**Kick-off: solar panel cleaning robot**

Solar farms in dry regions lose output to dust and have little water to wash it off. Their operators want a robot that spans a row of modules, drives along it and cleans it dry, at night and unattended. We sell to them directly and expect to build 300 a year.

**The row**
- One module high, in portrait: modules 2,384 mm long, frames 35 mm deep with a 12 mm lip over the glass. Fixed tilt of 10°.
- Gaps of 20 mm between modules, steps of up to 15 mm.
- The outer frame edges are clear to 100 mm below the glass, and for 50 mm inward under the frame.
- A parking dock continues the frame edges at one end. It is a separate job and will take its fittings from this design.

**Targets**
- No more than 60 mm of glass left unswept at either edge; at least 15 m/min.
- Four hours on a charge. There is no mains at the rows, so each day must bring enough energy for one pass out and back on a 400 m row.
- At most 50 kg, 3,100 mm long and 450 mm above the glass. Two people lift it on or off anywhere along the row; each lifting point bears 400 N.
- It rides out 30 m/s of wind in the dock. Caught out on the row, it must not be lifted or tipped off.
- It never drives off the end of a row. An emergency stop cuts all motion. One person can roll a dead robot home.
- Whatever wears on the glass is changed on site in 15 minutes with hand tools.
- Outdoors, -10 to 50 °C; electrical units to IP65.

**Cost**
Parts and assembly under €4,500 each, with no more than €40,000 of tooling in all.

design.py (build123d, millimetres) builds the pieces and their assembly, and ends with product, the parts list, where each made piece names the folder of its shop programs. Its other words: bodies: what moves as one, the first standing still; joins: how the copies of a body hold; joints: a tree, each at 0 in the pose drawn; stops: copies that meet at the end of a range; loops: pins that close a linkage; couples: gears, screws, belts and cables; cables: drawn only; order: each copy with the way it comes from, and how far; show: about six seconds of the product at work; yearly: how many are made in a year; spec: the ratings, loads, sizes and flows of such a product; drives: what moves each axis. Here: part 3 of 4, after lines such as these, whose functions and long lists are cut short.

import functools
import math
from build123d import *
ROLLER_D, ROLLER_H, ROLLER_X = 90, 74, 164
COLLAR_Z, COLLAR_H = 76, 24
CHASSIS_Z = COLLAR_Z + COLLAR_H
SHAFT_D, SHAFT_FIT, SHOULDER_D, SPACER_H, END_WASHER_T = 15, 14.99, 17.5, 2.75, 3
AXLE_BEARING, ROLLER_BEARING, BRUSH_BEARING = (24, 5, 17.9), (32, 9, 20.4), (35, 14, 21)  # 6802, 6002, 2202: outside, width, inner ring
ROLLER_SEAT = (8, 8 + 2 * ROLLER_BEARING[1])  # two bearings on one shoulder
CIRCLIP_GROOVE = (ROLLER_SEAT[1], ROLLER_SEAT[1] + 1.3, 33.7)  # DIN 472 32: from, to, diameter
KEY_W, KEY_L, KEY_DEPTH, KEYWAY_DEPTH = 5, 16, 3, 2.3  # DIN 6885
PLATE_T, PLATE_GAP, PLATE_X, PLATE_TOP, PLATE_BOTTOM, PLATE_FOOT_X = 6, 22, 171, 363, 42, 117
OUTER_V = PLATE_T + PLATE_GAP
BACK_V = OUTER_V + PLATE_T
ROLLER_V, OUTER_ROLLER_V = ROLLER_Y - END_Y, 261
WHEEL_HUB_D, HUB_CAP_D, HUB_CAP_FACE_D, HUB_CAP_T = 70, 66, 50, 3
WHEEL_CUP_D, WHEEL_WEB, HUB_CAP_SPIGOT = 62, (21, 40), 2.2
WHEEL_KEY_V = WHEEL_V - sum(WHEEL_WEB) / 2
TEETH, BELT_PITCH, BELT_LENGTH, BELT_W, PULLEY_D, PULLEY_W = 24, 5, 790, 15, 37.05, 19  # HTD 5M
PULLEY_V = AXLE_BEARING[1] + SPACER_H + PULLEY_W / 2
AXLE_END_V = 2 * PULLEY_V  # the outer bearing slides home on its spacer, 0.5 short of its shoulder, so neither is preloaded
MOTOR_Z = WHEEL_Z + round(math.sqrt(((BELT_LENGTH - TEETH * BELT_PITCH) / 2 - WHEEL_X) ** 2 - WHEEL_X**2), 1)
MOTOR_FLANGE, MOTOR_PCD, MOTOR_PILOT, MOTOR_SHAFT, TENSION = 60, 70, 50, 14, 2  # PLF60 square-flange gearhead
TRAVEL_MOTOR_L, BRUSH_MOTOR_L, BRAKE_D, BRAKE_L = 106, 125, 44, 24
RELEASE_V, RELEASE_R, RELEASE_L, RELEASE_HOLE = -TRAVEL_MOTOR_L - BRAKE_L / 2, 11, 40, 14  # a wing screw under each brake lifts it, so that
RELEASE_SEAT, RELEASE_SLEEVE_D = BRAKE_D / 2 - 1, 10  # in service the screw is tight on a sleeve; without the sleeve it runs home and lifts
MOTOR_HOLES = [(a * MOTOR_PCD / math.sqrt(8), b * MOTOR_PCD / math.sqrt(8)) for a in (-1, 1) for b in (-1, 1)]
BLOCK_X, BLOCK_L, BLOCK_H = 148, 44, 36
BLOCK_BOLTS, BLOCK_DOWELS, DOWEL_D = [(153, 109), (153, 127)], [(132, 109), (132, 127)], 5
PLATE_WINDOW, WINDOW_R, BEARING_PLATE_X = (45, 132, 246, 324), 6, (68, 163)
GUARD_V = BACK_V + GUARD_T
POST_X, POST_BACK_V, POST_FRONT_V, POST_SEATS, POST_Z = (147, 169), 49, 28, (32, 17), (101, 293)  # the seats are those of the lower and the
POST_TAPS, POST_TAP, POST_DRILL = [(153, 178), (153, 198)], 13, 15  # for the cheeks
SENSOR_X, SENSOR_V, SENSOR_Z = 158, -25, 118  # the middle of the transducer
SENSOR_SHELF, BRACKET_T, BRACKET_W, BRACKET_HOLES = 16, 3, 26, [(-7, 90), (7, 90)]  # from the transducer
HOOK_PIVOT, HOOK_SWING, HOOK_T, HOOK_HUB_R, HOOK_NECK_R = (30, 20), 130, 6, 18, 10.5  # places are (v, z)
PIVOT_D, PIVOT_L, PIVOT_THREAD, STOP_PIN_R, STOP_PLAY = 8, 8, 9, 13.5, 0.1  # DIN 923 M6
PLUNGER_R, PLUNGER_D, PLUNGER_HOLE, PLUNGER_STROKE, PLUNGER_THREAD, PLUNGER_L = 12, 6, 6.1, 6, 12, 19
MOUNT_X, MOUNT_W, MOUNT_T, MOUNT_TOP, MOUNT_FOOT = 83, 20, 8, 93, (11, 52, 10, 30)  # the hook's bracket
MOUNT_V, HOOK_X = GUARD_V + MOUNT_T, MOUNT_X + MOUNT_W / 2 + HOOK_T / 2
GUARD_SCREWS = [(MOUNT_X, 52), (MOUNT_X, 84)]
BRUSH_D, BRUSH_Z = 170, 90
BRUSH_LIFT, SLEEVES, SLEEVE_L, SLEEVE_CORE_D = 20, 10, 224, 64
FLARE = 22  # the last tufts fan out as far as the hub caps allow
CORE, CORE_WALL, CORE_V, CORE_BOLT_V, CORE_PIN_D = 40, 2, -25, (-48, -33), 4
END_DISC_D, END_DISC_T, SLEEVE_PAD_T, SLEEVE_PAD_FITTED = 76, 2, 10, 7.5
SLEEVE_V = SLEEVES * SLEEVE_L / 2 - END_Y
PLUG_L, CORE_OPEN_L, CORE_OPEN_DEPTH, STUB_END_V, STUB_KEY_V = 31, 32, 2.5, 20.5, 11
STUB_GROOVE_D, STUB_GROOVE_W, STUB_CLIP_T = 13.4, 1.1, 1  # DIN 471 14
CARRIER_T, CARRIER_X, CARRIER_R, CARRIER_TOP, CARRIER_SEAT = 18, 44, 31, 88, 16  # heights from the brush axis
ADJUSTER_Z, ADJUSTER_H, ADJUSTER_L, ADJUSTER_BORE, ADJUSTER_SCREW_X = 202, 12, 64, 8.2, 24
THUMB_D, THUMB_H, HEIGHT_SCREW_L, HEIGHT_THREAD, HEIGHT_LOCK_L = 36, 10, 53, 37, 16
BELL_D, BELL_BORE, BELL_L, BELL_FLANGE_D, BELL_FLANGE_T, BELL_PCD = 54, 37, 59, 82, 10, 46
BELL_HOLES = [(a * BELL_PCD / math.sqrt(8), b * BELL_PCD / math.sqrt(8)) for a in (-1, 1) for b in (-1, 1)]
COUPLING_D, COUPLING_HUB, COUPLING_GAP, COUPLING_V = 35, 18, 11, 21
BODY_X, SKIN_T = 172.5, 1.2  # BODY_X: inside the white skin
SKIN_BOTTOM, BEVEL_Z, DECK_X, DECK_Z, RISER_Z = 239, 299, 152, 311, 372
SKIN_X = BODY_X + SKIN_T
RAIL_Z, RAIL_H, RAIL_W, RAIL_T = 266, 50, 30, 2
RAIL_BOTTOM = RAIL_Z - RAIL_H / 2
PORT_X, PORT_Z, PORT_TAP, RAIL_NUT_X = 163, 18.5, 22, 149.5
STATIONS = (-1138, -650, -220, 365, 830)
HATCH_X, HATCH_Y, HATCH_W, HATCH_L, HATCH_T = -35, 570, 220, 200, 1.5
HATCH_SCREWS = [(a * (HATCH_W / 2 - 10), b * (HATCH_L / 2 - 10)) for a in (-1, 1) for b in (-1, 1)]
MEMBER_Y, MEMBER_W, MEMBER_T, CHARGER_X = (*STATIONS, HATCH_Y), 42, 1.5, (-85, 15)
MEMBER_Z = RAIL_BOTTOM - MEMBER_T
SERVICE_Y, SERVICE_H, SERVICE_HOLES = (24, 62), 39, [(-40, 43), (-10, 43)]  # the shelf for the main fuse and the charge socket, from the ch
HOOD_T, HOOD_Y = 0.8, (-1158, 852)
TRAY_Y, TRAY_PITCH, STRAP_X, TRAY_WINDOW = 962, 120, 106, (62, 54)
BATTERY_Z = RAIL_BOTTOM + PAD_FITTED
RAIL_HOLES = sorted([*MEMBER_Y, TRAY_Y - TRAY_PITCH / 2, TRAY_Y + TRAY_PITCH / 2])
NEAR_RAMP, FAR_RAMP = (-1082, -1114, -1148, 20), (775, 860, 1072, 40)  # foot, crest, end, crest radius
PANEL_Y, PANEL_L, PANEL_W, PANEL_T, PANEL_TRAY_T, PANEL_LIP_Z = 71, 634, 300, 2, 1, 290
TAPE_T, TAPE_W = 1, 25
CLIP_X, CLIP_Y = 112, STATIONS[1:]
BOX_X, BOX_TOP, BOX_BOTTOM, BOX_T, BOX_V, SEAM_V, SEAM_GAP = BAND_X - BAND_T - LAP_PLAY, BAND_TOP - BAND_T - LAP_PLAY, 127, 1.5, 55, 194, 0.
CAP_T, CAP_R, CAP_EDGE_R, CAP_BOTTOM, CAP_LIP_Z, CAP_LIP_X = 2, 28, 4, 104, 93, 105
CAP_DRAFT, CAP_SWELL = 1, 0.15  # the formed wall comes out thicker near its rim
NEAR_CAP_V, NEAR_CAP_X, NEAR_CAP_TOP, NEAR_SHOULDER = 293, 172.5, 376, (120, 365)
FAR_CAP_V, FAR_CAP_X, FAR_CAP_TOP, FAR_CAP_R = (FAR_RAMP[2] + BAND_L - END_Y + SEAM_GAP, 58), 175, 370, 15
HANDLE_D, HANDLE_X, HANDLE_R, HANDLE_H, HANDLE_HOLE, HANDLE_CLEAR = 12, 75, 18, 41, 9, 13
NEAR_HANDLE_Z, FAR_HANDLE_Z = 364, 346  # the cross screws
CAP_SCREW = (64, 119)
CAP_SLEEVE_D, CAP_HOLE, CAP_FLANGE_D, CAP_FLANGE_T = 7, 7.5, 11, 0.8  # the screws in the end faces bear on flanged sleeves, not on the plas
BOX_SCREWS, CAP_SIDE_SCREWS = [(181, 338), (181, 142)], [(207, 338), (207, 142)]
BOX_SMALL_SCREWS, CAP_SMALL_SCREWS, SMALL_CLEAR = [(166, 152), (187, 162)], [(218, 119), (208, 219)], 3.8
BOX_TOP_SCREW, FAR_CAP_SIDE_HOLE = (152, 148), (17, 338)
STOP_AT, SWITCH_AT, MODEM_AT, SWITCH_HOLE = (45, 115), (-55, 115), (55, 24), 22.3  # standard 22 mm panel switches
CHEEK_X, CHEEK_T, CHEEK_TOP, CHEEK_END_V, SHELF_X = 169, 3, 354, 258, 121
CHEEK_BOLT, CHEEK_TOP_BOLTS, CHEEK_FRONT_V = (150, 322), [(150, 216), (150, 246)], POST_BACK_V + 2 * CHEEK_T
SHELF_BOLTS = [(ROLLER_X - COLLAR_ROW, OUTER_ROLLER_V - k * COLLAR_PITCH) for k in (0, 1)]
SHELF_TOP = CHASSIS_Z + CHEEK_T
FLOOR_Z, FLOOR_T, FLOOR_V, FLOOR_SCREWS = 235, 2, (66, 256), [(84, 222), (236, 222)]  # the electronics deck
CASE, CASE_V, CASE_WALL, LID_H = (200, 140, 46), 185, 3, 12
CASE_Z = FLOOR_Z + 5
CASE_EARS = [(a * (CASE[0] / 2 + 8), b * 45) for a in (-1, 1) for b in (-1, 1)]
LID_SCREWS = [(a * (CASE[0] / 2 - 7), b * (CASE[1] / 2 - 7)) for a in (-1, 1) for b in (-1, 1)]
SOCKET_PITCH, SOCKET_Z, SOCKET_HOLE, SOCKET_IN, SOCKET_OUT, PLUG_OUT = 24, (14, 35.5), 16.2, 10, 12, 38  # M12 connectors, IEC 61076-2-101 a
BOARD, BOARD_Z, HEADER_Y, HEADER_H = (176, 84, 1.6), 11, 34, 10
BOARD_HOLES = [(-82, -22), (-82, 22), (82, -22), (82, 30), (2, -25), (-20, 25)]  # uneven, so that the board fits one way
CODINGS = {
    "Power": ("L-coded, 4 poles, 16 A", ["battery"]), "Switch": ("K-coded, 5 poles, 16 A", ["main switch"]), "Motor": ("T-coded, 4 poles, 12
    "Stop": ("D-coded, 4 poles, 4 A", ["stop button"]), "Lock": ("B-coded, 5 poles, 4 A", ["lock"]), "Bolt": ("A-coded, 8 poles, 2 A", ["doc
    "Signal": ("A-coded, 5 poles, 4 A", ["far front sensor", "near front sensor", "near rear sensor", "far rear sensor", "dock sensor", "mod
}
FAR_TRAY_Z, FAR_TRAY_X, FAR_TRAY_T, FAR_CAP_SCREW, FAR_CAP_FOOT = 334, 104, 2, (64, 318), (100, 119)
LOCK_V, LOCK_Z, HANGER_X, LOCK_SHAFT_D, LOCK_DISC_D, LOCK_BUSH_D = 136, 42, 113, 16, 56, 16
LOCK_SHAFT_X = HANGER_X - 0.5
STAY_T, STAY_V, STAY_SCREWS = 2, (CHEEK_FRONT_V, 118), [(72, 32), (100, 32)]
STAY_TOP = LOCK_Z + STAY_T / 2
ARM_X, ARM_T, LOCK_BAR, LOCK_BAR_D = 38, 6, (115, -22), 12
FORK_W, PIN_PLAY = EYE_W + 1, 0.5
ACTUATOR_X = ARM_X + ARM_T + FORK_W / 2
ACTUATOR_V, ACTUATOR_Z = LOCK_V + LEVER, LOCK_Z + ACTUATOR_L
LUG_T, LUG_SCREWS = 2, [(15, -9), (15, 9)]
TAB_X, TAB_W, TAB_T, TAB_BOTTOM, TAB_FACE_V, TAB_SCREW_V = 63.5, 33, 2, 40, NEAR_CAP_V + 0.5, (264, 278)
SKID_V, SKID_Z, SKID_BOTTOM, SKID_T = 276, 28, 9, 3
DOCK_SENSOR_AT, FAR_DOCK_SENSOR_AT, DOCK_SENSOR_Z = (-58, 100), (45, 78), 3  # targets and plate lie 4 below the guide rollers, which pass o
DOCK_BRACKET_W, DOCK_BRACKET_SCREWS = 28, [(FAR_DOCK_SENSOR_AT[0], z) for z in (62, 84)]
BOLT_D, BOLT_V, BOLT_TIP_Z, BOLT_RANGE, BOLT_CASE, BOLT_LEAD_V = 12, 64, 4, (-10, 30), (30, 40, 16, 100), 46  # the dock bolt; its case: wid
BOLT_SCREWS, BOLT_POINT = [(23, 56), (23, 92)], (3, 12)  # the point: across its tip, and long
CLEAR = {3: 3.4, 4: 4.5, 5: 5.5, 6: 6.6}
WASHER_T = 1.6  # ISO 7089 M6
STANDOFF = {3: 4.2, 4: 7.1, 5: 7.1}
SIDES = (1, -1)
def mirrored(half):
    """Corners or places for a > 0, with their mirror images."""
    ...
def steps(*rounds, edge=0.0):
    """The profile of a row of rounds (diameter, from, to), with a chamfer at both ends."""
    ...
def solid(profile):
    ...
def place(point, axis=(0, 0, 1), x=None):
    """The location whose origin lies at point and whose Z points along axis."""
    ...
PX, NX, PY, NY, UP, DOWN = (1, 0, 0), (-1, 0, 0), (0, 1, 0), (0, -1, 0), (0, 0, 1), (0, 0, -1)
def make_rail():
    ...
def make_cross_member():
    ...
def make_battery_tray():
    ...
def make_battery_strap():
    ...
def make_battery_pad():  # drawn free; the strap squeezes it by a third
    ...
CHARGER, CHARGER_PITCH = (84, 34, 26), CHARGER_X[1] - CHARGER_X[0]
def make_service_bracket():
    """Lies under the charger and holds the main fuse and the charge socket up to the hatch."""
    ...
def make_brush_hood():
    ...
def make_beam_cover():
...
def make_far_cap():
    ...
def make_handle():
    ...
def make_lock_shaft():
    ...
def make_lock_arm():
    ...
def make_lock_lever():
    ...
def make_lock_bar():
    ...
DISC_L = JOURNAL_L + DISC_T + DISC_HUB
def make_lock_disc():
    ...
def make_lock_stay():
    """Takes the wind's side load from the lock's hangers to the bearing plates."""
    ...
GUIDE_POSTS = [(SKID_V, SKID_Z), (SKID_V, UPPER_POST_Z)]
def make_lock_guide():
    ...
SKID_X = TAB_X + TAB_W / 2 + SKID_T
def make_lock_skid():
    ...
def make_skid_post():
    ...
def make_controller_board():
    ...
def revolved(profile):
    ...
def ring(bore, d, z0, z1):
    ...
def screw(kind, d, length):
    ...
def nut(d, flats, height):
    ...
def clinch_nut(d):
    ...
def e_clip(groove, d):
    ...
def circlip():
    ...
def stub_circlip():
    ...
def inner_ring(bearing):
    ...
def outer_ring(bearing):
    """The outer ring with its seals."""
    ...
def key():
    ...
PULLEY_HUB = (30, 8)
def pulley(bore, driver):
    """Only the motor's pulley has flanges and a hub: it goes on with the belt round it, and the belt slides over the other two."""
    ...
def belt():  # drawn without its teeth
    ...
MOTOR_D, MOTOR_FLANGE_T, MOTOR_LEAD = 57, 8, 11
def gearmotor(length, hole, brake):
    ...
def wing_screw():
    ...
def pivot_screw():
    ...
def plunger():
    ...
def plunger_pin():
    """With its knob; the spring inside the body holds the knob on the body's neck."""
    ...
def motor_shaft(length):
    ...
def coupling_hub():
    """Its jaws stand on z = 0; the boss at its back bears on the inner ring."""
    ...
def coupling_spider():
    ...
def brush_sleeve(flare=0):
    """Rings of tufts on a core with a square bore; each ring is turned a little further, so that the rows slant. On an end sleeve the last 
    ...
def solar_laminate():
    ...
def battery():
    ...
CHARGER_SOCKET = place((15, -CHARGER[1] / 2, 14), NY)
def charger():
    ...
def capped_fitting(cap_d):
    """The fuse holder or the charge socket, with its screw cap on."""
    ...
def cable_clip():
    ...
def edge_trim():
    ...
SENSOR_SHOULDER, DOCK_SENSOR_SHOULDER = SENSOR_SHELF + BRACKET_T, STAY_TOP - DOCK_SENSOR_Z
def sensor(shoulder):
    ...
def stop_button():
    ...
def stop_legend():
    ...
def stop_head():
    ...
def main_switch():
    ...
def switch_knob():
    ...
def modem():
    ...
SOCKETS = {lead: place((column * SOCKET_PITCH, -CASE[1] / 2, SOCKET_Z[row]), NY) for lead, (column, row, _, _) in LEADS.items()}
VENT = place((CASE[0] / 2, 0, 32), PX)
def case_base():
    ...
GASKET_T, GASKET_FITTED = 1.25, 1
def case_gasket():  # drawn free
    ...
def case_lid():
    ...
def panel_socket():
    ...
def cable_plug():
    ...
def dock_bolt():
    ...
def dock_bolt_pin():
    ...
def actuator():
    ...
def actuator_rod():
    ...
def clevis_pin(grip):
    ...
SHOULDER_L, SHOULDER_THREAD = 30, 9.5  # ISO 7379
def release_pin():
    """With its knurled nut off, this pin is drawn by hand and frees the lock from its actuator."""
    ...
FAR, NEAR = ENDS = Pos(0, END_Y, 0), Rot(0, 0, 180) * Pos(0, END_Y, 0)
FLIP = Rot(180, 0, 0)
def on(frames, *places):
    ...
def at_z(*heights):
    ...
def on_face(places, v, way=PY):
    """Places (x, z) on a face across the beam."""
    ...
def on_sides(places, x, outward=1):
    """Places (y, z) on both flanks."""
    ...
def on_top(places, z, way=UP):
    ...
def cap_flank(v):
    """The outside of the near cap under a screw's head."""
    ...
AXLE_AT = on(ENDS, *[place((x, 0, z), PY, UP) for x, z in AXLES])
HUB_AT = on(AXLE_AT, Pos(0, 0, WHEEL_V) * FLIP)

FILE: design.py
AXLE_BEARING_AT = on(AXLE_AT, *at_z(0, AXLE_END_V - AXLE_BEARING[1]))
MOTOR_AT = [end * place((0, 0, MOTOR_Z), PY, x) for end, x in zip(ENDS, (PX, NX))]
RELEASE_AT = on(ENDS, place((0, RELEASE_V, MOTOR_Z - RELEASE_R - RELEASE_L), DOWN))
PULLEY_AT = Pos(0, 0, PULLEY_V - PULLEY_W / 2)
ROLLER_AT = on(ENDS, *[Pos(s * ROLLER_X, ROLLER_V, 0) for s in SIDES]) + [NEAR * Pos(s * ROLLER_X, OUTER_ROLLER_V, 0) * Rot(0, 0, -90 * s) for s in SIDES]
ROLLER_BEARING_AT = on(ROLLER_AT, *at_z(ROLLER_SEAT[0], sum(ROLLER_SEAT) / 2))
BLOCK_AT = on(ENDS, *[Pos(s * BLOCK_X, PLATE_T + PLATE_GAP / 2, CHASSIS_Z) * Rot(0, 0, 90 - 90 * s) for s in SIDES])
BRACKET_AT = on(ENDS, *[Pos(s * SENSOR_X, 0, SENSOR_Z) for s in SIDES])
HOOK_AT = on(ENDS, *[place((s * HOOK_X, *HOOK_PIVOT), PX, PY) * Rot(0, 0, HOOK_SWING) for s in SIDES])
PIVOT_AT = on(ENDS, *on_sides([HOOK_PIVOT], MOUNT_X + MOUNT_W / 2 + PIVOT_L))
INDEX_AT = on(ENDS, *on_sides([PLUNGER_AT], MOUNT_X - MOUNT_W / 2, -1))
CHEEK_BOLT_AT = on([NEAR], *on_face(mirrored(POST_TAPS), POST_BACK_V + CHEEK_T), *on_face(mirrored([CHEEK_BOLT]), PLATE_T + CHEEK_T))
STAY_SCREW_AT = on([NEAR], *on_face(mirrored(GUARD_SCREWS[:1]), MOUNT_V + STAY_T))
DOCK_SENSORS_AT = [FAR * Pos(FAR_DOCK_SENSOR_AT), NEAR * Pos(DOCK_SENSOR_AT)]
SLEEVE_AT = [place((0, (k - SLEEVES / 2) * SLEEVE_L, BRUSH_Z), PY) for k in range(1, SLEEVES - 1)]
BRUSH_AT = on(ENDS, place((0, 0, BRUSH_Z), PY, NX))
DRIVE_AT = BRUSH_AT[1]
MOTOR_HUB_AT = DRIVE_AT * Pos(0, 0, COUPLING_V + COUPLING_GAP) * FLIP
BRUSH_MOTOR_AT = DRIVE_AT * Pos(0, 0, BELL_L) * Rot(0, 180, 0)
ADJUSTER_AT = on(ENDS, Pos(0, -CARRIER_T / 2, ADJUSTER_Z))
THUMB_AT = on(ADJUSTER_AT, Pos(0, 0, ADJUSTER_H + WAVE_T))
CAP_SCREW_AT = on([FAR], *on_face(FAR_CAP_HOLES, FAR_CAP_V[1])) + on([NEAR], *on_face(mirrored([CAP_SCREW]), NEAR_CAP_V))
NEAR_HANDLE_SCREW_AT = on([NEAR], *on_face(mirrored([(HANDLE_X, NEAR_HANDLE_Z)]), NEAR_CAP_V))
RAIL_NUTS = mirrored([(RAIL_NUT_X, y) for y in RAIL_HOLES])
RAIL_SCREWS = [(y, RAIL_Z) for y in STATIONS]
HATCH_AT = Pos(HATCH_X, HATCH_Y, DECK_Z)
SERVICE_AT = Pos(sum(CHARGER_X) / 2, HATCH_Y, MEMBER_Z + 8)
CHARGER_AT = SERVICE_AT * Pos(0, 0, MEMBER_T)
FUSE_AT, CHARGE_SOCKET_AT = on([SERVICE_AT], *on_top(SERVICE_HOLES, SERVICE_H + MEMBER_T))
STRAP_SCREWS = mirrored([(STRAP_X, TRAY_Y)])
CASE_AT = NEAR * Pos(0, CASE_V, CASE_Z)
SOCKET_AT = {use: [CASE_AT * SOCKETS[lead] for lead in leads] for use, (_, leads) in CODINGS.items()}
STOP_BUTTON_AT, MAIN_SWITCH_AT = (NEAR * Pos(*at, BOX_TOP + 1) for at in (STOP_AT, SWITCH_AT))
MODEM_PLACE = FAR * Pos(*MODEM_AT, FAR_TRAY_Z)
LOCK_AT = NEAR * place((0, LOCK_V, LOCK_Z), PX, PY)
DISC_AT = on([NEAR], *on_sides([(LOCK_V, LOCK_Z)], LOCK_SHAFT_X))
EYE_GRIP = FORK_W + 2 * LUG_T + PIN_PLAY
ROD_PIN_AT, EYE_PIN_AT = (NEAR * place((ACTUATOR_X + FORK_W / 2 + t, ACTUATOR_V, z), PX, UP) for t, z in ((ARM_T, LOCK_Z), (LUG_T, ACTUATOR_Z)))

PLACES = {
    # Beam
    "Rail": [Pos(s * BODY_X, 0, RAIL_Z) * Rot(0, 90 - 90 * s, 0) for s in SIDES],
    "Rail side nut": on_sides(RAIL_SCREWS, BODY_X - RAIL_T, -1),
    "Rail nut": on_top(RAIL_NUTS, RAIL_BOTTOM + RAIL_T),
    "Cross member": [Pos(0, y, MEMBER_Z) for y in MEMBER_Y],
    "Brush hood": at_z(MEMBER_Z - HOOD_T),
    "Frame screw": [place((x, y, MEMBER_Z - HOOD_T * (y in MEMBER_Y)), DOWN) for x, y in RAIL_NUTS],
    "Battery tray": [Pos(0, TRAY_Y, MEMBER_Z)],
    "Battery tray nut": on_top(STRAP_SCREWS, MEMBER_Z, DOWN),
    "Battery pad": [Pos(0, TRAY_Y, RAIL_BOTTOM)],
    "Battery": [Pos(0, TRAY_Y, BATTERY_Z)],
    "Battery strap": [Pos(0, TRAY_Y, RAIL_BOTTOM)],
    "Strap screw": on_top(STRAP_SCREWS, RAIL_BOTTOM + MEMBER_T),
    "Charger standoff": on_top([(x, HATCH_Y) for x in CHARGER_X], MEMBER_Z),
    "Service bracket": [SERVICE_AT],
    "Fuse holder": [FUSE_AT],
    "Charge socket": [CHARGE_SOCKET_AT],
    "Service nut": on([FUSE_AT, CHARGE_SOCKET_AT], Pos(0, 0, -MEMBER_T) * FLIP),
    "Solar charger": [CHARGER_AT],
    "Charger screw": on([CHARGER_AT], *on_top(mirrored([(CHARGER_PITCH / 2, 0)]), 2)),
    "Panel plug": [CHARGER_AT * CHARGER_SOCKET],
    "Cable clip": [Pos(s * CLIP_X, y, RAIL_BOTTOM) for y in CLIP_Y for s in SIDES],
    # White body
    "Beam cover": [Location()],
    "Near ramp": [Pos(0, NEAR_RAMP[0], 0) * Rot(0, 0, 180)],
    "Far ramp": [Pos(0, FAR_RAMP[0], 0)],
    "Band": [Pos(0, NEAR_RAMP[2], 0) * Rot(0, 0, 180)],
    "Far band": [Pos(0, FAR_RAMP[2], 0)],
    "Cover screw": on_sides(RAIL_SCREWS, SKIN_X),
    "Panel tray": [Pos(0, PANEL_Y, 0)],
    "Panel tape": [Pos(0, PANEL_Y, DECK_Z + PANEL_TRAY_T)],
    "Solar panel": [Pos(0, PANEL_Y, DECK_Z + PANEL_TRAY_T + TAPE_T)],
    "Hatch nut": on([HATCH_AT], *on_top(HATCH_SCREWS, -SKIN_T, DOWN)),
    "Hatch window": [HATCH_AT],
    "Hatch frame": on([HATCH_AT], Pos(0, 0, HATCH_T)),
    "Hatch screw": on([HATCH_AT], *on_top(HATCH_SCREWS, 2 * HATCH_T)),
    # Drive units
    "Inner plate": list(ENDS),
    "Edge trim": on(ENDS, *[Pos(s * sum(PLATE_WINDOW[:2]) / 2, 0, PLATE_WINDOW[2]) for s in SIDES]),
    "Right bearing plate": on(ENDS, Pos(0, OUTER_V, 0)),
    "Left bearing plate": on(ENDS, Pos(0, OUTER_V, 0)),
    "Right end post": list(ENDS),
    "Left end post": list(ENDS),
    "Post bolt": on(ENDS, *on_face(mirrored(BLOCK_BOLTS), POST_BACK_V)),
    "Rail bolt": on(ENDS, *on_face(mirrored(RAIL_BOLTS[:1]), POST_SEATS[0])),
    "Upper rail bolt": on(ENDS, *on_face(mirrored(RAIL_BOLTS[1:]), POST_SEATS[1])),
    "Side block": BLOCK_AT,
    "Dowel": on(ENDS, *on_face(mirrored(BLOCK_DOWELS), 1)),
    "Inner block bolt": on(ENDS, *on_face(mirrored(BLOCK_BOLTS), 0, NY)),
    "Axle": AXLE_AT,
    "Axle bearing inner ring": AXLE_BEARING_AT,
    "Axle bearing outer ring": AXLE_BEARING_AT,
    "Axle spacer": on(AXLE_AT, *at_z(AXLE_BEARING[1], PULLEY_V + PULLEY_W / 2)),
    "Axle key": on(AXLE_AT, *[Pos(SHAFT_D / 2 - KEY_DEPTH, 0, v) for v in (WHEEL_KEY_V, PULLEY_V)]),
    "Axle pulley": on(AXLE_AT, PULLEY_AT),
    "Axle washer": on(AXLE_AT, Pos(0, 0, AXLE_END_V)),
    "Axle screw": on(AXLE_AT, Pos(0, 0, AXLE_END_V + END_WASHER_T)),
    "Wheel hub": HUB_AT,
    "Wheel tyre": HUB_AT,
    "Hub cap": on(HUB_AT, Pos(0, 0, WHEEL_WEB[1] + HUB_CAP_SPIGOT)),
    "Hub cap screw": on(HUB_AT, Pos(0, 0, WHEEL_WEB[1] + HUB_CAP_SPIGOT + HUB_CAP_T)),
    "Travel motor": MOTOR_AT,
    "Travel motor shaft": MOTOR_AT,
    "Motor washer": on(MOTOR_AT, *on_top(MOTOR_HOLES, PLATE_T)),
    "Travel motor screw": on(MOTOR_AT, *on_top(MOTOR_HOLES, PLATE_T + 1)),
    "Brake release screw": RELEASE_AT,
    "Release sleeve": RELEASE_AT,
    "Motor pulley": on(MOTOR_AT, PULLEY_AT),
    "Pulley set screw": on(MOTOR_AT, PULLEY_AT * place((0, MOTOR_SHAFT / 2 + 10, PULLEY_W + PULLEY_HUB[1] / 2), PY)),
    "Toothed belt": on(ENDS, Pos(0, PULLEY_V, 0)),
    "Far belt guard": [FAR],
    "Near belt guard": [NEAR],
    "Hook bracket": on(ENDS, *[Pos(s * MOUNT_X, 0, 0) for s in SIDES]),
    "Hook stop pin": on(ENDS, *on_sides([STOP_PIN_AT], MOUNT_X - MOUNT_W / 2)),
    "Storm hook": HOOK_AT,
    "Hook washer": on(PIVOT_AT, Pos(0, 0, -WASHER_T)),
    "Hook pivot": PIVOT_AT,
    "Hook plunger": INDEX_AT,
    "Hook plunger pin": INDEX_AT,
    "Guard screw": on(ENDS, *on_face(mirrored(GUARD_SCREWS[1:]), MOUNT_V)) + on([FAR], *on_face(mirrored(GUARD_SCREWS[:1]), MOUNT_V)),
    "Sensor bracket": BRACKET_AT,
    "Bracket screw": on(ENDS, *on_face(BRACKET_TAPS, -BRACKET_T, NY)),
    "Edge sensor": on(BRACKET_AT, Pos(0, SENSOR_V, 0)),
    "Sensor nut": on(BRACKET_AT, Pos(0, SENSOR_V, SENSOR_SHELF) * FLIP * Rot(0, 0, 30)),
    # Guide rollers
    "Roller hub": ROLLER_AT,
    "Roller tyre": ROLLER_AT,
    "Roller bearing inner ring": ROLLER_BEARING_AT,
    "Roller bearing outer ring": ROLLER_BEARING_AT,
    "Roller circlip": on(ROLLER_AT, Pos(0, 0, CIRCLIP_GROOVE[0] + 0.05)),
    "Spindle": ROLLER_AT,
    "Spindle washer": on(ROLLER_AT, Pos(0, 0, ROLLER_SEAT[0]) * FLIP),
    "Spindle screw": on(ROLLER_AT, Pos(0, 0, ROLLER_SEAT[0] - END_WASHER_T) * FLIP),
    "Collar": on(ROLLER_AT[:4], Pos(0, 0, COLLAR_Z)),
    "Outer collar": on(ROLLER_AT[4:], Pos(0, 0, COLLAR_Z)),
    "Collar set screw": on(on(ROLLER_AT, Pos(0, 0, COLLAR_Z)), *[in_recess(way, GROOVE_D / 2 + 10) for way in RECESSES]),
    "Collar washer": on(BLOCK_AT, *on_top(BLOCK_HOLES, BLOCK_H)),
    "Collar bolt": on(BLOCK_AT, *on_top(BLOCK_HOLES, BLOCK_H + WASHER_T)),
    # Brush
    "Brush core": at_z(BRUSH_Z),
    "Brush sleeve": SLEEVE_AT,
    "End sleeve": on(BRUSH_AT, Pos(0, 0, SLEEVE_V - SLEEVE_L)),
    "Sleeve pad": on(BRUSH_AT, Pos(0, 0, SLEEVE_V + SLEEVE_PAD_FITTED - SLEEVE_PAD_T)),
    "End disc": on(BRUSH_AT, Pos(0, 0, SLEEVE_V + SLEEVE_PAD_FITTED)),
    "Core pin": on_top(CORE_PINS, BRUSH_Z),
    "Brush stub": BRUSH_AT,
    "Stub circlip": [BRUSH_AT[0] * Pos(0, 0, (sum(STUB_GROOVE) - STUB_CLIP_T) / 2)],
    "Core bolt": on_top(CORE_BOLTS, BRUSH_Z - CORE / 2, DOWN),
    "Carrier": BRUSH_AT,
    "Brush bearing inner ring": on(BRUSH_AT, Pos(0, 0, BEARING_V[0])),
    "Brush bearing outer ring": on(BRUSH_AT, Pos(0, 0, BEARING_V[0])),
    "Guide bush": on(ENDS, *on_face(GUIDES, 0, NY)),
    "Guide screw": on(ENDS, *on_face(GUIDES, -GUIDE_L - 3, NY)),
    "Adjuster block": ADJUSTER_AT,
    "Adjuster screw": on(ENDS, *on_face(ADJUSTER_SCREWS, PLATE_T)),
    "Height lock screw": on(ENDS, *on_face([HEIGHT_LOCK], -HEIGHT_SCREW[1][0] / 2 - CARRIER_T / 2 - HEIGHT_LOCK_L, NY)),
    "Height screw": THUMB_AT,
    "Wave washer": on(ADJUSTER_AT, Pos(0, 0, ADJUSTER_H + (WAVE_T - 0.5) / 2)),
    "Height screw clip": on(THUMB_AT, Pos(0, 0, CLIP_GROOVE[0] + 0.03)),
    "Bell housing": [DRIVE_AT],
    "Bell screw": on([DRIVE_AT], *on_top(BELL_HOLES, -CARRIER_T, DOWN)),
    "Stub key": [DRIVE_AT * Pos(MOTOR_SHAFT / 2 - KEY_DEPTH, 0, STUB_KEY_V)],
    "Coupling hub": [DRIVE_AT * Pos(0, 0, COUPLING_V), MOTOR_HUB_AT],
    "Coupling spider": [DRIVE_AT * Pos(0, 0, COUPLING_V)],
    "Coupling washer": [DRIVE_AT * Pos(0, 0, COUPLING_V)],
    "Coupling screw": [DRIVE_AT * Pos(0, 0, COUPLING_V + END_WASHER_T)],
    "Coupling set screw": [MOTOR_HUB_AT * place((0, MOTOR_SHAFT / 2 + 10, -COUPLING_HUB / 2), PY)],
    "Brush motor": [BRUSH_MOTOR_AT],
    "Brush motor shaft": [BRUSH_MOTOR_AT * Rot(0, 0, 180)],
    "Brush motor screw": on([BRUSH_MOTOR_AT], *on_top(MOTOR_HOLES, -MOTOR_FLANGE_T, DOWN)),
    # Far cover
    "Far tray": [FAR],
    "Far tray nut": on([FAR], *on_face(mirrored([FAR_CAP_SCREW]), FAR_CAP_V[1] - CAP_T - FAR_TRAY_T, NY)),
    "Cap standoff": on([FAR], *on_face(mirrored([FAR_CAP_FOOT]), OUTER_V)),
    "Modem": [MODEM_PLACE],
    "Modem nut": [MODEM_PLACE * Pos(0, 0, -FAR_TRAY_T) * FLIP],
    "Far cap": [FAR],
    "Cap sleeve": CAP_SCREW_AT + NEAR_HANDLE_SCREW_AT,
    "Cap screw": on(CAP_SCREW_AT, Pos(0, 0, CAP_FLANGE_T)),
    "Handle": [FAR * Pos(0, -HANDLE_D / 2, FAR_HANDLE_Z - HANDLE_HOLE), NEAR * Pos(0, NEAR_HANDLE_V, NEAR_HANDLE_Z - HANDLE_HOLE)],
    "Handle screw": on([FAR], *on_face(mirrored([(HANDLE_X, FAR_HANDLE_Z)]), PLATE_T + FAR_TRAY_T)) + on(NEAR_HANDLE_SCREW_AT, Pos(0, 0, CAP_FLANGE_T)),
    # Near box
    "Right cheek": [NEAR],
    "Left cheek": [NEAR],
    "Cheek washer": CHEEK_BOLT_AT,
    "Cheek bolt": on(CHEEK_BOLT_AT, Pos(0, 0, WASHER_T)),
    "Cheek standoff": on([NEAR], *on_sides(BOX_SCREWS + CAP_SIDE_SCREWS, CHEEK_X - CHEEK_T)),
    "Small standoff": on([NEAR], *on_sides(BOX_SMALL_SCREWS + CAP_SMALL_SCREWS, CHEEK_X - CHEEK_T)),
    "Hood standoff": on([NEAR], *on_top(mirrored([BOX_TOP_SCREW]), CHEEK_TOP - CHEEK_T)),
    "Electronics deck": [NEAR],
    "Deck nut": on([NEAR], *on_sides(FLOOR_SCREWS, CHEEK_X - CHEEK_T - FLOOR_T, -1), *on_top(LUG_NUTS, FLOOR_Z)) + on([CASE_AT], *on_top(CASE_EARS, FLOOR_Z - FLOOR_T - CASE_Z, DOWN)),
    "Deck screw": on([NEAR], *on_sides(FLOOR_SCREWS, CHEEK_X)),
    "Case": [CASE_AT],
    "Case screw": on([CASE_AT], *on_top(CASE_EARS, 2)),
    **{f"{use} socket": places for use, places in SOCKET_AT.items()},
    "Socket nut": on(sum(SOCKET_AT.values(), []), Pos(0, 0, -CASE_WALL) * FLIP),
    **{f"{use} plug": on(places, Pos(0, 0, SOCKET_OUT)) for use, places in SOCKET_AT.items()},
    "Vent plug": [CASE_AT * VENT],
    "Gland nut": on([CASE_AT * VENT], Pos(0, 0, -CASE_WALL) * FLIP * Rot(0, 0, 30)),
    "Controller board": on([CASE_AT], Pos(0, 0, BOARD_Z)),
    "Board screw": on([CASE_AT], *on_top(BOARD_HOLES, BOARD_Z + BOARD[2])),
    "Case gasket": on([CASE_AT], Pos(0, 0, CASE[2])),
    "Case lid": on([CASE_AT], Pos(0, 0, CASE[2] + GASKET_FITTED)),
    "Lid screw": on([CASE_AT], *on_top(LID_SCREWS, CASE[2] + GASKET_FITTED + LID_H)),
    "Front tie": [NEAR],
    "Tie nut": on([NEAR], *on_face(mirrored([CAP_SCREW]), CAP_INSIDE_V - CHEEK_T, NY)),
    "Shelf bolt": on([NEAR], *on_top(mirrored(SHELF_BOLTS), SHELF_TOP + CHEEK_T)),
    "Handle tray": [NEAR],
    "Handle tray nut": on([NEAR], *on_top(mirrored(CHEEK_TOP_BOLTS), CHEEK_TOP - 2 * CHEEK_T, DOWN)),
    "Handle tray screw": on([NEAR], *on_top(mirrored(CHEEK_TOP_BOLTS), CHEEK_TOP)),
    "Box hood": [NEAR],
    "Near cap": [NEAR],
    "Box screw": on([NEAR], *on_sides(BOX_SCREWS, BOX_X), *on_sides(CAP_SIDE_SCREWS, cap_flank(CAP_SIDE_SCREWS[0][0]))),
    "Small screw": on([NEAR], *on_sides(BOX_SMALL_SCREWS, BOX_X), *on_top(mirrored([BOX_TOP_SCREW]), BOX_TOP),
                      *[at for v, z in CAP_SMALL_SCREWS for at in on_sides([(v, z)], cap_flank(v) + CAP_SWELL)]),
    "Stop legend": [STOP_BUTTON_AT],
    "Emergency stop": [STOP_BUTTON_AT],
    "Emergency stop button": [STOP_BUTTON_AT],
    "Switch legend": [MAIN_SWITCH_AT],
    "Main switch": [MAIN_SWITCH_AT],
    "Main switch knob": [MAIN_SWITCH_AT],
    "Switch nut": on([STOP_BUTTON_AT, MAIN_SWITCH_AT], Pos(0, 0, -1 - BOX_T) * FLIP),
    # Parking lock
    "Lock stay": [NEAR],
    "Hanger nut": on([NEAR], *on_sides(STAY_SCREWS, HANGER_X - STAY_T, -1)),
    "Hanger screw": on([NEAR], *on_sides(STAY_SCREWS, HANGER_X + CHEEK_T)),
    "Stay washer": STAY_SCREW_AT,
    "Stay screw": on(STAY_SCREW_AT, Pos(0, 0, WASHER_T)),
    "Dock bracket": [FAR],
    "Dock bracket screw": on([FAR], *on_face(DOCK_BRACKET_SCREWS, GUARD_V + STAY_T)),
    "Dock sensor": on(DOCK_SENSORS_AT, Pos(0, 0, DOCK_SENSOR_Z)),
    "Dock sensor nut": on(DOCK_SENSORS_AT, Pos(0, 0, STAY_TOP - STAY_T) * FLIP),
    "Dock bolt": [FAR],
    "Dock bolt pin": [FAR * Pos(0, BOLT_V, BOLT_TIP_Z)],
    "Dock bolt nut": on([FAR], *on_face(FAR_GUARD_NUTS, BACK_V, NY)),
    "Dock bolt screw": on([FAR], *on_face(mirrored(BOLT_SCREWS), GUARD_V + 3)),
    "Lock shaft": [LOCK_AT],
    "Lock arm": on([LOCK_AT], *at_z(ARM_X, -ARM_X - ARM_T)),
    "Lock lever": on([LOCK_AT], Pos(0, 0, ACTUATOR_X + FORK_W / 2)),
    "Lock bar": on([LOCK_AT], Pos(*LOCK_BAR, 0)),
    "Lock bush": on([NEAR], *on_sides([(LOCK_V, LOCK_Z)], HANGER_X + CHEEK_T)),
    "Lock disc": DISC_AT,
    "Disc washer": on(DISC_AT, Pos(0, 0, DISC_L)),
    "Disc bolt": on(DISC_AT, Pos(0, 0, DISC_L + WASHER_T)),
    "Actuator lug": on([NEAR], *LUGS),
    "Lug screw": on([NEAR], *on_top(LUG_NUTS, FLOOR_Z - FLOOR_T - LUG_T, DOWN)),
    "Lock actuator": [NEAR * Pos(ACTUATOR_X, ACTUATOR_V, ACTUATOR_Z)],
    "Lock actuator rod": [NEAR * Pos(ACTUATOR_X, ACTUATOR_V, LOCK_Z)],
    "Rod pin": [ROD_PIN_AT],
    "Eye pin": [EYE_PIN_AT],
    "Release nut": [ROD_PIN_AT * Pos(0, 0, -SHOULDER_L) * FLIP],
    "Pin clip": [EYE_PIN_AT * Pos(0, 0, -EYE_GRIP - 0.82)],
    "Lock guide": on([NEAR], *[Pos(s * TAB_X, 0, 0) for s in SIDES]),
    "Guide nut": on([NEAR], *on_top(TAB_SCREWS, SHELF_TOP + CHEEK_T)),
    "Lock guide screw": on([NEAR], *on_top(TAB_SCREWS, SHELF_TOP - TAB_T, DOWN)),
    "Lock skid": [NEAR * Pos(0, SKID_V, 0)],
    "Skid post": on([NEAR], *on_sides(GUIDE_POSTS, TAB_X)),
    "Inner post screw": on([NEAR], *on_sides(GUIDE_POSTS, TAB_X - TAB_W / 2, -1)),
    "Skid screw": on([NEAR], *on_sides(GUIDE_POSTS[:1], SKID_X), *on_sides(GUIDE_POSTS[1:], TAB_X + TAB_W / 2)),
}

# Screws by their use: standard, thread, length. All but the black hatch screws are stainless.
# Those that pass through ASA or PC, or are undone to set the robot to its row, have a nylon patch; the rest go in with medium thread lock.
CLASSES = dict.fromkeys(("Rail bolt", "Collar bolt"), " A4-80")
SCREWS = {
    **dict.fromkeys(("Frame screw", "Strap screw", "Cover screw", "Cap screw", "Bracket screw", "Hanger screw", "Lock guide screw"), ("ISO7380", 5, 8)),
    **dict.fromkeys(("Handle screw", "Coupling screw", "Travel motor screw"), ("ISO7380", 5, 16)),
    **dict.fromkeys(("Charger screw", "Hatch screw", "Lug screw", "Dock bolt screw", "Dock bracket screw"), ("ISO7380", 4, 8)),
    **dict.fromkeys(("Axle screw", "Spindle screw", "Skid screw", "Inner post screw", "Guard screw"), ("ISO7380", 6, 16)),
    **dict.fromkeys(("Inner block bolt", "Cheek bolt", "Core bolt"), ("ISO4762", 6, 16)),
    **dict.fromkeys(("Post bolt", "Upper rail bolt"), ("ISO4762", 6, 30)),
    **dict.fromkeys(("Brush motor screw", "Adjuster screw"), ("ISO4762", 5, 16)),
    **dict.fromkeys(("Pulley set screw", "Coupling set screw"), ("ISO4026", 5, 10)),
    "Collar set screw": ("ISO4026", 6, 10), "Hub cap screw": ("ISO10642", 6, 16), "Deck screw": ("ISO10642", 4, 8), "Guide screw": ("ISO4762", 6, 30),
    "Bell screw": ("ISO4762", 4, 30), "Box screw": ("ISO7380", 4, 6), "Small screw": ("ISO7380", 3, 6), "Board screw": ("ISO7380", 3, 8), "Case screw": ("ISO7380", 4, 12),
    "Lid screw": ("ISO7380", 4, 20), "Disc bolt": ("ISO4017", 6, 30), "Rail bolt": ("ISO4762", 6, 50), "Collar bolt": ("ISO4762", 6, 50), "Handle tray screw": ("ISO7380", 5, 10),
    "Height lock screw": ("ISO4762", 5, HEIGHT_LOCK_L), "Shelf bolt": ("ISO4762", 6, 20), "Stay screw": ("ISO7380", 6, 20),
}
# Clinch nuts and standoffs: thread, (length,) and the copies that they are pressed into, in equal shares.
CHEEKS = ["Right cheek-1", "Left cheek-1"]
CLINCH_NUTS = {
    "Rail side nut": (5, ["Rail-1", "Rail-2"]), "Rail nut": (5, ["Rail-1", "Rail-2"]), "Battery tray nut": (5, ["Battery tray-1"]), "Hatch nut": (4, ["Beam cover-1"]),
    "Far tray nut": (5, ["Far tray-1"]), "Deck nut": (4, ["Electronics deck-1"]), "Tie nut": (5, ["Front tie-1"]), "Handle tray nut": (5, ["Handle tray-1"]),
    "Guide nut": (5, ["Front tie-1"]), "Hanger nut": (5, ["Lock stay-1"]), "Dock bolt nut": (4, ["Far belt guard-1"]),
}
STANDOFFS = {
    "Charger standoff": (4, 8, [f"Cross member-{len(MEMBER_Y)}"]), "Cap standoff": (5, FAR_CAP_V[1] - CAP_T - OUTER_V, ["Right bearing plate-1", "Left bearing plate-1"]),
    "Cheek standoff": (4, 4, CHEEKS), "Small standoff": (3, 4, CHEEKS), "Hood standoff": (3, BOX_TOP - BOX_T - CHEEK_TOP + CHEEK_T, CHEEKS),
}


def copies(name, shape=None):
    """Every copy of a piece in its place; fasteners are drawn from their tables."""
    if name in SCREWS:
        shape = screw(*SCREWS[name])
    elif name in CLINCH_NUTS:
        shape = clinch_nut(CLINCH_NUTS[name][0])
    elif name in STANDOFFS:
        d, length, _ = STANDOFFS[name]
        shape = ring(d, STANDOFF[d], 0, length)
    return [at * shape for at in PLACES[name]]


if __name__ == "__main__":
    washer, heavy_washer, socket, plug, socket_nut = ring(6.4, 12, 0, WASHER_T), ring(6.4, 17, 0, END_WASHER_T), panel_socket(), cable_plug(), nut(16, 19, 4)
    assembly = Compound(children=[
        *copies("Rail", make_rail()),  # Rail
        *copies("Rail side nut"),  # Rail side nut
        *copies("Rail nut"),  # Rail nut
        *copies("Cross member", make_cross_member()),  # Cross member
        *copies("Brush hood", make_brush_hood()),  # Brush hood
        *copies("Frame screw"),  # Frame screw
        *copies("Battery tray", make_battery_tray()),  # Battery tray
        *copies("Battery tray nut"),  # Battery tray nut
        *copies("Battery pad", make_battery_pad()),  # Battery pad
        *copies("Battery", battery()),  # Battery
        *copies("Battery strap", make_battery_strap()),  # Battery strap
        *copies("Strap screw"),  # Strap screw
        *copies("Charger standoff"),  # Charger standoff
        *copies("Service bracket", make_service_bracket()),  # Service bracket
        *copies("Fuse holder", capped_fitting(17)),  # Fuse holder
        *copies("Charge socket", capped_fitting(20)),  # Charge socket
        *copies("Service nut", socket_nut),  # Service nut
        *copies("Solar charger", charger()),  # Solar charger
        *copies("Charger screw"),  # Charger screw
        *copies("Panel plug", plug),  # Panel plug
        *copies("Cable clip", cable_clip()),  # Cable clip
        *copies("Beam cover", make_beam_cover()),  # Beam cover
        *copies("Near ramp", make_near_ramp()),  # Near ramp
        *copies("Far ramp", make_far_ramp()),  # Far ramp
        *copies("Band", make_band()),  # Band
        *copies("Far band", make_far_band()),  # Far band
        *copies("Cover screw"),  # Cover screw
        *copies("Panel tray", make_panel_tray()),  # Panel tray
        *copies("Panel tape", make_panel_tape()),  # Panel tape
        *copies("Solar panel", solar_laminate()),  # Solar panel
        *copies("Hatch nut"),  # Hatch nut
        *copies("Hatch window", make_hatch_window()),  # Hatch window
        *copies("Hatch frame", make_hatch_frame()),  # Hatch frame
        *copies("Hatch screw"),  # Hatch screw
        *copies("Inner plate", make_inner_plate()),  # Inner plate
        *copies("Edge trim", edge_trim()),  # Edge trim
        *copies("Right bearing plate", make_right_bearing_plate()),  # Right bearing plate
        *copies("Left bearing plate", make_left_bearing_plate()),  # Left bearing plate
        *copies("Right end post", make_right_end_post()),  # Right end post
        *copies("Left end post", make_left_end_post()),  # Left end post
        *copies("Post bolt"),  # Post bolt
        *copies("Rail bolt"),  # Rail bolt
        *copies("Upper rail bolt"),  # Upper rail bolt
        *copies("Side block", make_side_block()),  # Side block
        *copies("Dowel", revolved(solid(steps((DOWEL_D, 0, BACK_V - 2), edge=0.5)))),  # Dowel
        *copies("Inner block bolt"),  # Inner block bolt
        *copies("Axle", make_axle()),  # Axle
        *copies("Axle bearing inner ring", inner_ring(AXLE_BEARING)),  # Axle bearing inner ring
        *copies("Axle bearing outer ring", outer_ring(AXLE_BEARING)),  # Axle bearing outer ring

        *copies("Axle spacer", make_axle_spacer()),  # Axle spacer
        *copies("Axle key", key()),  # Axle key
        *copies("Axle pulley", pulley(SHAFT_D, driver=False)),  # Axle pulley
        *copies("Axle washer", heavy_washer),  # Axle washer
        *copies("Axle screw"),  # Axle screw
        *copies("Wheel hub", make_wheel_hub()),  # Wheel hub
        *copies("Wheel tyre", make_wheel_tyre()),  # Wheel tyre
        *copies("Hub cap", make_hub_cap()),  # Hub cap
        *copies("Hub cap screw"),  # Hub cap screw
        *copies("Travel motor", gearmotor(TRAVEL_MOTOR_L, 5, brake=True)),  # Travel motor
        *copies("Travel motor shaft", motor_shaft(BACK_V + 1)),  # Travel motor shaft
        *copies("Motor washer", ring(5.3, 10, 0, 1)),  # Motor washer
        *copies("Travel motor screw"),  # Travel motor screw
        *copies("Brake release screw", wing_screw()),  # Brake release screw
        *copies("Release sleeve", ring(CLEAR[6], RELEASE_SLEEVE_D, RELEASE_SEAT - RELEASE_R - RELEASE_L, 0)),  # Release sleeve
        *copies("Motor pulley", pulley(MOTOR_SHAFT, driver=True)),  # Motor pulley
        *copies("Pulley set screw"),  # Pulley set screw
        *copies("Toothed belt", belt()),  # Toothed belt
        *copies("Far belt guard", make_far_belt_guard()),  # Far belt guard
        *copies("Near belt guard", make_near_belt_guard()),  # Near belt guard
        *copies("Hook bracket", make_hook_bracket()),  # Hook bracket
        *copies("Hook stop pin", revolved(solid(steps((DOWEL_D, 0, MOUNT_W + HOOK_T), edge=0.5)))),  # Hook stop pin
        *copies("Storm hook", make_storm_hook()),  # Storm hook
        *copies("Hook washer", ring(8.4, 16, 0, WASHER_T)),  # Hook washer
        *copies("Hook pivot", pivot_screw()),  # Hook pivot
        *copies("Hook plunger", plunger()),  # Hook plunger
        *copies("Hook plunger pin", plunger_pin()),  # Hook plunger pin
        *copies("Guard screw"),  # Guard screw
        *copies("Sensor bracket", make_sensor_bracket()),  # Sensor bracket
        *copies("Bracket screw"),  # Bracket screw
        *copies("Edge sensor", sensor(SENSOR_SHOULDER)),  # Edge sensor
        *copies("Sensor nut", nut(18, 24, 4)),  # Sensor nut
        *copies("Roller hub", make_roller_hub()),  # Roller hub
        *copies("Roller tyre", make_roller_tyre()),  # Roller tyre
        *copies("Roller bearing inner ring", inner_ring(ROLLER_BEARING)),  # Roller bearing inner ring
        *copies("Roller bearing outer ring", outer_ring(ROLLER_BEARING)),  # Roller bearing outer ring
        *copies("Roller circlip", circlip()),  # Roller circlip
        *copies("Spindle", make_spindle()),  # Spindle
        *copies("Spindle washer", heavy_washer),  # Spindle washer
        *copies("Spindle screw"),  # Spindle screw
        *copies("Collar", make_collar()),  # Collar
        *copies("Outer collar", make_outer_collar()),  # Outer collar
        *copies("Collar set screw"),  # Collar set screw
        *copies("Collar washer", washer),  # Collar washer
        *copies("Collar bolt"),  # Collar bolt
        *copies("Brush core", make_brush_core()),  # Brush core
        *copies("Brush sleeve", brush_sleeve()),  # Brush sleeve
        *copies("End sleeve", brush_sleeve(FLARE)),  # End sleeve
        *copies("Sleeve pad", make_sleeve_pad()),  # Sleeve pad
        *copies("End disc", make_end_disc()),  # End disc
        *copies("Core pin", ring(2.4, CORE_PIN_D + 0.08, -25, 25)),  # Core pin
        *copies("Brush stub", make_brush_stub()),  # Brush stub
        *copies("Stub circlip", stub_circlip()),  # Stub circlip
        *copies("Core bolt"),  # Core bolt
        *copies("Carrier", make_carrier()),  # Carrier
        *copies("Brush bearing inner ring", inner_ring(BRUSH_BEARING)),  # Brush bearing inner ring
        *copies("Brush bearing outer ring", outer_ring(BRUSH_BEARING)),  # Brush bearing outer ring
        *copies("Guide bush", make_guide_bush()),  # Guide bush
        *copies("Guide screw"),  # Guide screw
        *copies("Adjuster block", make_adjuster_block()),  # Adjuster block
        *copies("Adjuster screw"),  # Adjuster screw
        *copies("Height lock screw"),  # Height lock screw
        *copies("Height screw", make_height_screw()),  # Height screw
        *copies("Wave washer", ring(8.4, 16, 0, 0.5)),  # Wave washer
        *copies("Height screw clip", e_clip(6, 12)),  # Height screw clip
        *copies("Bell housing", make_bell_housing()),  # Bell housing
        *copies("Bell screw"),  # Bell screw
        *copies("Stub key", key()),  # Stub key
        *copies("Coupling hub", coupling_hub()),  # Coupling hub
        *copies("Coupling spider", coupling_spider()),  # Coupling spider
        *copies("Coupling washer", heavy_washer),  # Coupling washer
        *copies("Coupling screw"),  # Coupling screw
        *copies("Coupling set screw"),  # Coupling set screw
        *copies("Brush motor", gearmotor(BRUSH_MOTOR_L, CLEAR[5], brake=False)),  # Brush motor
        *copies("Brush motor shaft", motor_shaft(BELL_L - COUPLING_V - COUPLING_GAP)),  # Brush motor shaft
        *copies("Brush motor screw"),  # Brush motor screw
        *copies("Far tray", make_far_tray()),  # Far tray
        *copies("Far tray nut"),  # Far tray nut
        *copies("Cap standoff"),  # Cap standoff
        *copies("Modem", modem()),  # Modem
        *copies("Modem nut", nut(16, 20, 5)),  # Modem nut
        *copies("Far cap", make_far_cap()),  # Far cap
        *copies("Cap sleeve", revolved([(5.3, -CAP_T), *steps((CAP_SLEEVE_D, -CAP_T, 0), (CAP_FLANGE_D, 0, CAP_FLANGE_T)), (5.3, CAP_FLANGE_T)])),  # Cap sleeve
        *copies("Cap screw"),  # Cap screw
        *copies("Handle", make_handle()),  # Handle
        *copies("Handle screw"),  # Handle screw
        *copies("Right cheek", make_right_cheek()),  # Right cheek
        *copies("Left cheek", make_left_cheek()),  # Left cheek
        *copies("Cheek washer", washer),  # Cheek washer
        *copies("Cheek bolt"),  # Cheek bolt
        *copies("Cheek standoff"),  # Cheek standoff
        *copies("Small standoff"),  # Small standoff
        *copies("Hood standoff"),  # Hood standoff
        *copies("Electronics deck", make_electronics_deck()),  # Electronics deck
        *copies("Deck nut"),  # Deck nut
        *copies("Deck screw"),  # Deck screw
        *copies("Case", case_base()),  # Case
        *copies("Case screw"),  # Case screw
        *copies("Power socket", socket),  # Power socket
        *copies("Switch socket", socket),  # Switch socket
        *copies("Motor socket", socket),  # Motor socket
        *copies("Stop socket", socket),  # Stop socket
        *copies("Lock socket", socket),  # Lock socket
        *copies("Bolt socket", socket),  # Bolt socket
        *copies("Signal socket", socket),  # Signal socket
        *copies("Socket nut", socket_nut),  # Socket nut
        *copies("Power plug", plug),  # Power plug
        *copies("Switch plug", plug),  # Switch plug
        *copies("Motor plug", plug),  # Motor plug
        *copies("Stop plug", plug),  # Stop plug
        *copies("Lock plug", plug),  # Lock plug
        *copies("Bolt plug", plug),  # Bolt plug
        *copies("Signal plug", plug),  # Signal plug
        *copies("Vent plug", revolved(solid(steps((12, -8, 0), (16, 0, 6), edge=0.5)))),  # Vent plug
        *copies("Gland nut", nut(12, 17, 5)),  # Gland nut
        *copies("Controller board", make_controller_board()),  # Controller board
        *copies("Board screw"),  # Board screw
        *copies("Case gasket", case_gasket()),  # Case gasket
        *copies("Case lid", case_lid()),  # Case lid
        *copies("Lid screw"),  # Lid screw
        *copies("Front tie", make_front_tie()),  # Front tie
        *copies("Tie nut"),  # Tie nut
        *copies("Shelf bolt"),  # Shelf bolt
        *copies("Handle tray", make_handle_tray()),  # Handle tray
        *copies("Handle tray nut"),  # Handle tray nut
        *copies("Handle tray screw"),  # Handle tray screw
        *copies("Box hood", make_box_hood()),  # Box hood
        *copies("Near cap", make_near_cap()),  # Near cap
        *copies("Box screw"),  # Box screw
        *copies("Small screw"),  # Small screw
        *copies("Stop legend", stop_legend()),  # Stop legend
        *copies("Emergency stop", stop_button()),  # Emergency stop
        *copies("Emergency stop button", stop_head()),  # Emergency stop button
        *copies("Switch legend", ring(SWITCH_HOLE, 38, -1, 0)),  # Switch legend
        *copies("Main switch", main_switch()),  # Main switch
        *copies("Main switch knob", switch_knob()),  # Main switch knob
        *copies("Switch nut", nut(22, 26, 5)),  # Switch nut
        *copies("Lock stay", make_lock_stay()),  # Lock stay
        *copies("Hanger nut"),  # Hanger nut
        *copies("Hanger screw"),  # Hanger screw
        *copies("Stay washer", washer),  # Stay washer
        *copies("Stay screw"),  # Stay screw
        *copies("Dock bracket", make_dock_bracket()),  # Dock bracket
        *copies("Dock bracket screw"),  # Dock bracket screw
        *copies("Dock sensor", sensor(DOCK_SENSOR_SHOULDER)),  # Dock sensor
        *copies("Dock sensor nut", nut(18, 24, 4)),  # Dock sensor nut
        *copies("Dock bolt", dock_bolt()),  # Dock bolt
        *copies("Dock bolt pin", dock_bolt_pin()),  # Dock bolt pin
        *copies("Dock bolt nut"),  # Dock bolt nut
        *copies("Dock bolt screw"),  # Dock bolt screw
        *copies("Lock shaft", make_lock_shaft()),  # Lock shaft
        *copies("Lock arm", make_lock_arm()),  # Lock arm
        *copies("Lock lever", make_lock_lever()),  # Lock lever
        *copies("Lock bar", make_lock_bar()),  # Lock bar
        *copies("Lock bush", revolved([(14, -CHEEK_T), (LOCK_BUSH_D + 0.08, -CHEEK_T), (LOCK_BUSH_D + 0.08, 0), (22, 0), (22, 1), (14, 1)])),  # Lock bush
        *copies("Lock disc", make_lock_disc()),  # Lock disc
        *copies("Disc washer", washer),  # Disc washer
        *copies("Disc bolt"),  # Disc bolt
        *copies("Actuator lug", make_actuator_lug()),  # Actuator lug
        *copies("Lug screw"),  # Lug screw
        *copies("Lock actuator", actuator()),  # Lock actuator
        *copies("Lock actuator rod", actuator_rod()),  # Lock actuator rod
        *copies("Rod pin", release_pin()),  # Rod pin
        *copies("Release nut", ring(5, 20, 0, 5)),  # Release nut
        *copies("Eye pin", clevis_pin(EYE_GRIP)),  # Eye pin
        *copies("Pin clip", e_clip(4, 9)),  # Pin clip
        *copies("Lock guide", make_lock_guide()),  # Lock guide
        *copies("Guide nut"),  # Guide nut
        *copies("Lock guide screw"),  # Lock guide screw
        *copies("Lock skid", make_lock_skid()),  # Lock skid
        *copies("Skid post", make_skid_post()),  # Skid post
        *copies("Inner post screw"),  # Inner post screw
        *copies("Skid screw"),  # Skid screw
    ])


# ================================================================ The product
def every(*pieces):
    return [f"{name}-{k + 1}" for name in pieces for k in range(len(PLACES[name]))]


def share(k, of, *pieces):
    """The k-th of so many equal shares of each piece's copies: one end, one axle, one roller."""
    return [copy for name in pieces for copy in every(name)[k * len(PLACES[name]) // of:(k + 1) * len(PLACES[name]) // of]]


def where(copy):
    name, _, number = copy.rpartition("-")
    return PLACES[name][int(number) - 1]


def numbers(vector):
    return [round(v, 4) + 0.0 for v in vector]


def point(at):
    return numbers(at.position)


def heading(at, way=UP):
    """A direction of a placed piece, in the product."""
    return numbers((at * Pos(way)).position - at.position)


def thread(d, pitch, start, end, male=False):
    return {"male": male, "d": d, "pitch": pitch, "from": list(start), "to": list(end)}


def made(name, material, finish):
    return {name: {"folder": name.lower().replace(" ", "_"), "material": material, "finish": finish}}


def bought(name, what, finish=None, material=None, grams=None, threads=None):
    given = {"bought": what, "finish": finish, "material": material, "grams": grams, "threads": threads}
    return {name: {word: value for word, value in given.items() if value}}


SHEET, BAR, PROFILE, STAINLESS, WELDABLE = "aluminium 5052-H32", "aluminium 6061-T6", "aluminium 6063-T6", "stainless steel 303", "stainless steel 304"
WHITE, CHARCOAL, DARK, BLACK, BRIGHT, STEEL = "#f0f0f0 paint", "#454545 paint", "#303030 anodised", "#1e1e1e paint", "aluminium", "stainless steel"
TRAVEL_MOTOR = "brushless geared servo motor 24 V 50 W, 3200 rpm, 40:1, with spring-applied brake 0.3 N m and hand release, RS-485, IP65"
BRUSH_MOTOR = "brushless geared servo motor 24 V 80 W, 3000 rpm, 10:1, RS-485, IP65"
ACTUATOR = "linear actuator 24 V 20 W, 200 N, 50 mm stroke, self-locking lead screw, with potentiometer and limit switches, IP65"
DOCK_BOLT = "motor-driven locking bolt 24 V 5 W, 12 mm, 40 mm stroke, 40 N, self-locking lead screw, with limit switches, contact, terminals for a sensor and hand release, IP65"
STOP, SWITCH, SELF_ALIGNING = "emergency stop switch 22 mm, 1 NC, latching, IP65", "rotary main switch 22 mm, 32 V 20 A, with detents, IP65", "self-aligning ball bearing 2202-2RS, 15 x 35 x 14"
PLUNGER = "spring-loaded indexing plunger M12 x 1.5, pin 6, stroke 6, stainless, with knob"

MADE = [
    *[(name, SHEET, WHITE) for name in ("Beam cover", "Near ramp", "Far ramp", "Band", "Far band")],
    *[(name, SHEET, CHARCOAL) for name in ("Panel tray", "Hatch frame", "Box hood")],
    *[(name, SHEET, BLACK) for name in ("Handle tray", "Far tray", "Front tie", "Far belt guard", "Near belt guard", "Lock stay", "Brush hood", "End disc")],
    *[(name, SHEET, "#5a5a5a paint") for name in ("Right cheek", "Left cheek")],
    *[(name, SHEET, BRIGHT) for name in ("Cross member", "Battery tray", "Battery strap", "Electronics deck", "Actuator lug", "Lock guide", "Lock skid", "Service bracket")],
    *[(name, SHEET, DARK) for name in ("Sensor bracket", "Dock bracket")],
    *[(name, BAR, DARK) for name in ("Inner plate", "Right bearing plate", "Left bearing plate", "Side block", "Bell housing", "Right end post", "Left end post", "Hook bracket", "Storm hook")],
    *[(name, BAR, BRIGHT) for name in ("Wheel hub", "Hub cap", "Roller hub", "Collar", "Outer collar", "Carrier", "Adjuster block", "Skid post")],
    *[(name, STAINLESS, STEEL) for name in ("Axle", "Axle spacer", "Spindle", "Brush stub", "Guide bush", "Height screw", "Lock disc")],
    *[(name, WELDABLE, STEEL) for name in ("Lock shaft", "Lock arm", "Lock lever", "Lock bar")],
    *[(name, "ASA", "#454545 plastic") for name in ("Near cap", "Far cap")],
    ("Rail", PROFILE, BRIGHT), ("Brush core", PROFILE, BRIGHT), ("Hatch window", "PC", "#2a2a2a plastic"),
    ("Handle", WELDABLE, "chrome"),  # polished, not plated
    *[(name, "foam", "black foam") for name in ("Battery pad", "Sleeve pad", "Panel tape")],
    ("Wheel tyre", "TPU", "#6e6e6e plastic"), ("Roller tyre", "TPU", "#141414 plastic"), ("Controller board", "FR4", "green"),
]
BOUGHT = [
    *[(name, f"{kind} M{d}x{length}" + CLASSES.get(name, ""), "#202020 zinc flake" if name == "Hatch screw" else STEEL) for name, (kind, d, length) in SCREWS.items()],
    *[(name, f"CLINCH M{d}", STEEL) for name, (d, _) in CLINCH_NUTS.items()],
    *[(name, f"STANDOFF M{d}x{length:g}", STEEL) for name, (d, length, _) in STANDOFFS.items()],
    *[(f"{use} bearing {part} ring", f"BEARING {size}-2RS", "steel", "bearing steel 100Cr6") for use, size in (("Axle", 6802), ("Roller", 6002)) for part in ("inner", "outer")],
    ("Brush bearing inner ring", SELF_ALIGNING, "steel", "bearing steel 100Cr6", 16), ("Brush bearing outer ring", SELF_ALIGNING, "steel", "bearing steel 100Cr6", 44),
    *[(name, "heavy washer DIN 7349 M6", STEEL, WELDABLE, 4.5) for name in ("Axle washer", "Spindle washer", "Coupling washer")],
    ("Core pin", "spring pin ISO 8752 4 x 50", STEEL, "stainless spring steel 301", 3), ("Cap sleeve", "flanged sleeve 5.3 x 7 x 2, flange 11 x 0.8", "blackened steel", WELDABLE, 0.7),
    ("Edge trim", "clip-on edge trim for 6 mm plate", "black rubber", "rubber EPDM", 4),
    *[(name, "parallel key DIN 6885 A 5 x 5 x 16", STEEL, WELDABLE, 3) for name in ("Axle key", "Stub key")],
    ("Dowel", "ISO2338 5x32", STEEL), ("Motor washer", "ISO7089 M5", STEEL), *[(f"{use} washer", "ISO7089 M6", STEEL) for use in ("Disc", "Collar", "Cheek", "Stay")], ("Wave washer", "DIN137 M8", STEEL),
    ("Hook stop pin", "ISO2338 5x26", STEEL), ("Hook washer", "ISO7089 M8", STEEL),
    ("Hook pivot", "shoulder screw DIN 923 M6 x 8", STEEL, WELDABLE, 8, [thread(6, 1, (0, 0, -PIVOT_L), (0, 0, -PIVOT_L - PIVOT_THREAD), True)]),
    ("Hook plunger", PLUNGER, STEEL, STAINLESS, 20, [thread(PLUNGER_THREAD, 1.5, (0, 0, 0), (0, 0, -PLUNGER_L), True)]), ("Hook plunger pin", PLUNGER, "black plastic", STAINLESS, 13),
    ("Brake release screw", "wing screw DIN 316 M6 x 40, with nylon patch", STEEL, WELDABLE, 16, [thread(6, 1, (0, 0, 0), (0, 0, -RELEASE_L), True)]),
    ("Release sleeve", "spacer sleeve M6 x 10 x 30", BRIGHT, "aluminium", 3.6),
    ("Height screw clip", "DIN6799 6", STEEL), ("Pin clip", "DIN6799 4", STEEL),
    ("Roller circlip", "internal circlip DIN 472 32 x 1.2", STEEL, "stainless spring steel 301", 2), ("Stub circlip", "external circlip DIN 471 14 x 1", STEEL, "stainless spring steel 301", 0.6),
    ("Rod pin", "shoulder screw ISO 7379 6 x 30, M5, with nylon patch", STEEL, WELDABLE, 10, [thread(5, 0.8, (0, 0, -SHOULDER_L), (0, 0, -SHOULDER_L - SHOULDER_THREAD), True)]),
    ("Release nut", "knurled nut DIN 467 M5", STEEL, WELDABLE, 9, [thread(5, 0.8, (0, 0, 0), (0, 0, 5))]), ("Eye pin", "grooved clevis pin 6 x 25", STEEL, WELDABLE, 6),
    ("Lock bush", "flanged plain bush 14 x 16 x 4", "#303030 plastic", "acetal (POM)", 1),
    ("Travel motor", TRAVEL_MOTOR, "#8c8c8c paint", "aluminium", 1200,
     [*[thread(5, 0.8, (x, y, 0), (x, y, -MOTOR_FLANGE_T)) for x, y in MOTOR_HOLES], *[thread(6, 1, *[(0, s * r, RELEASE_V) for r in (RELEASE_SEAT, RELEASE_R - 4)]) for s in SIDES]]),
    ("Travel motor shaft", TRAVEL_MOTOR, "steel", "steel", 70),
    ("Brush motor", BRUSH_MOTOR, BLACK, "aluminium", 1200), ("Brush motor shaft", BRUSH_MOTOR, "steel", "steel", 60),
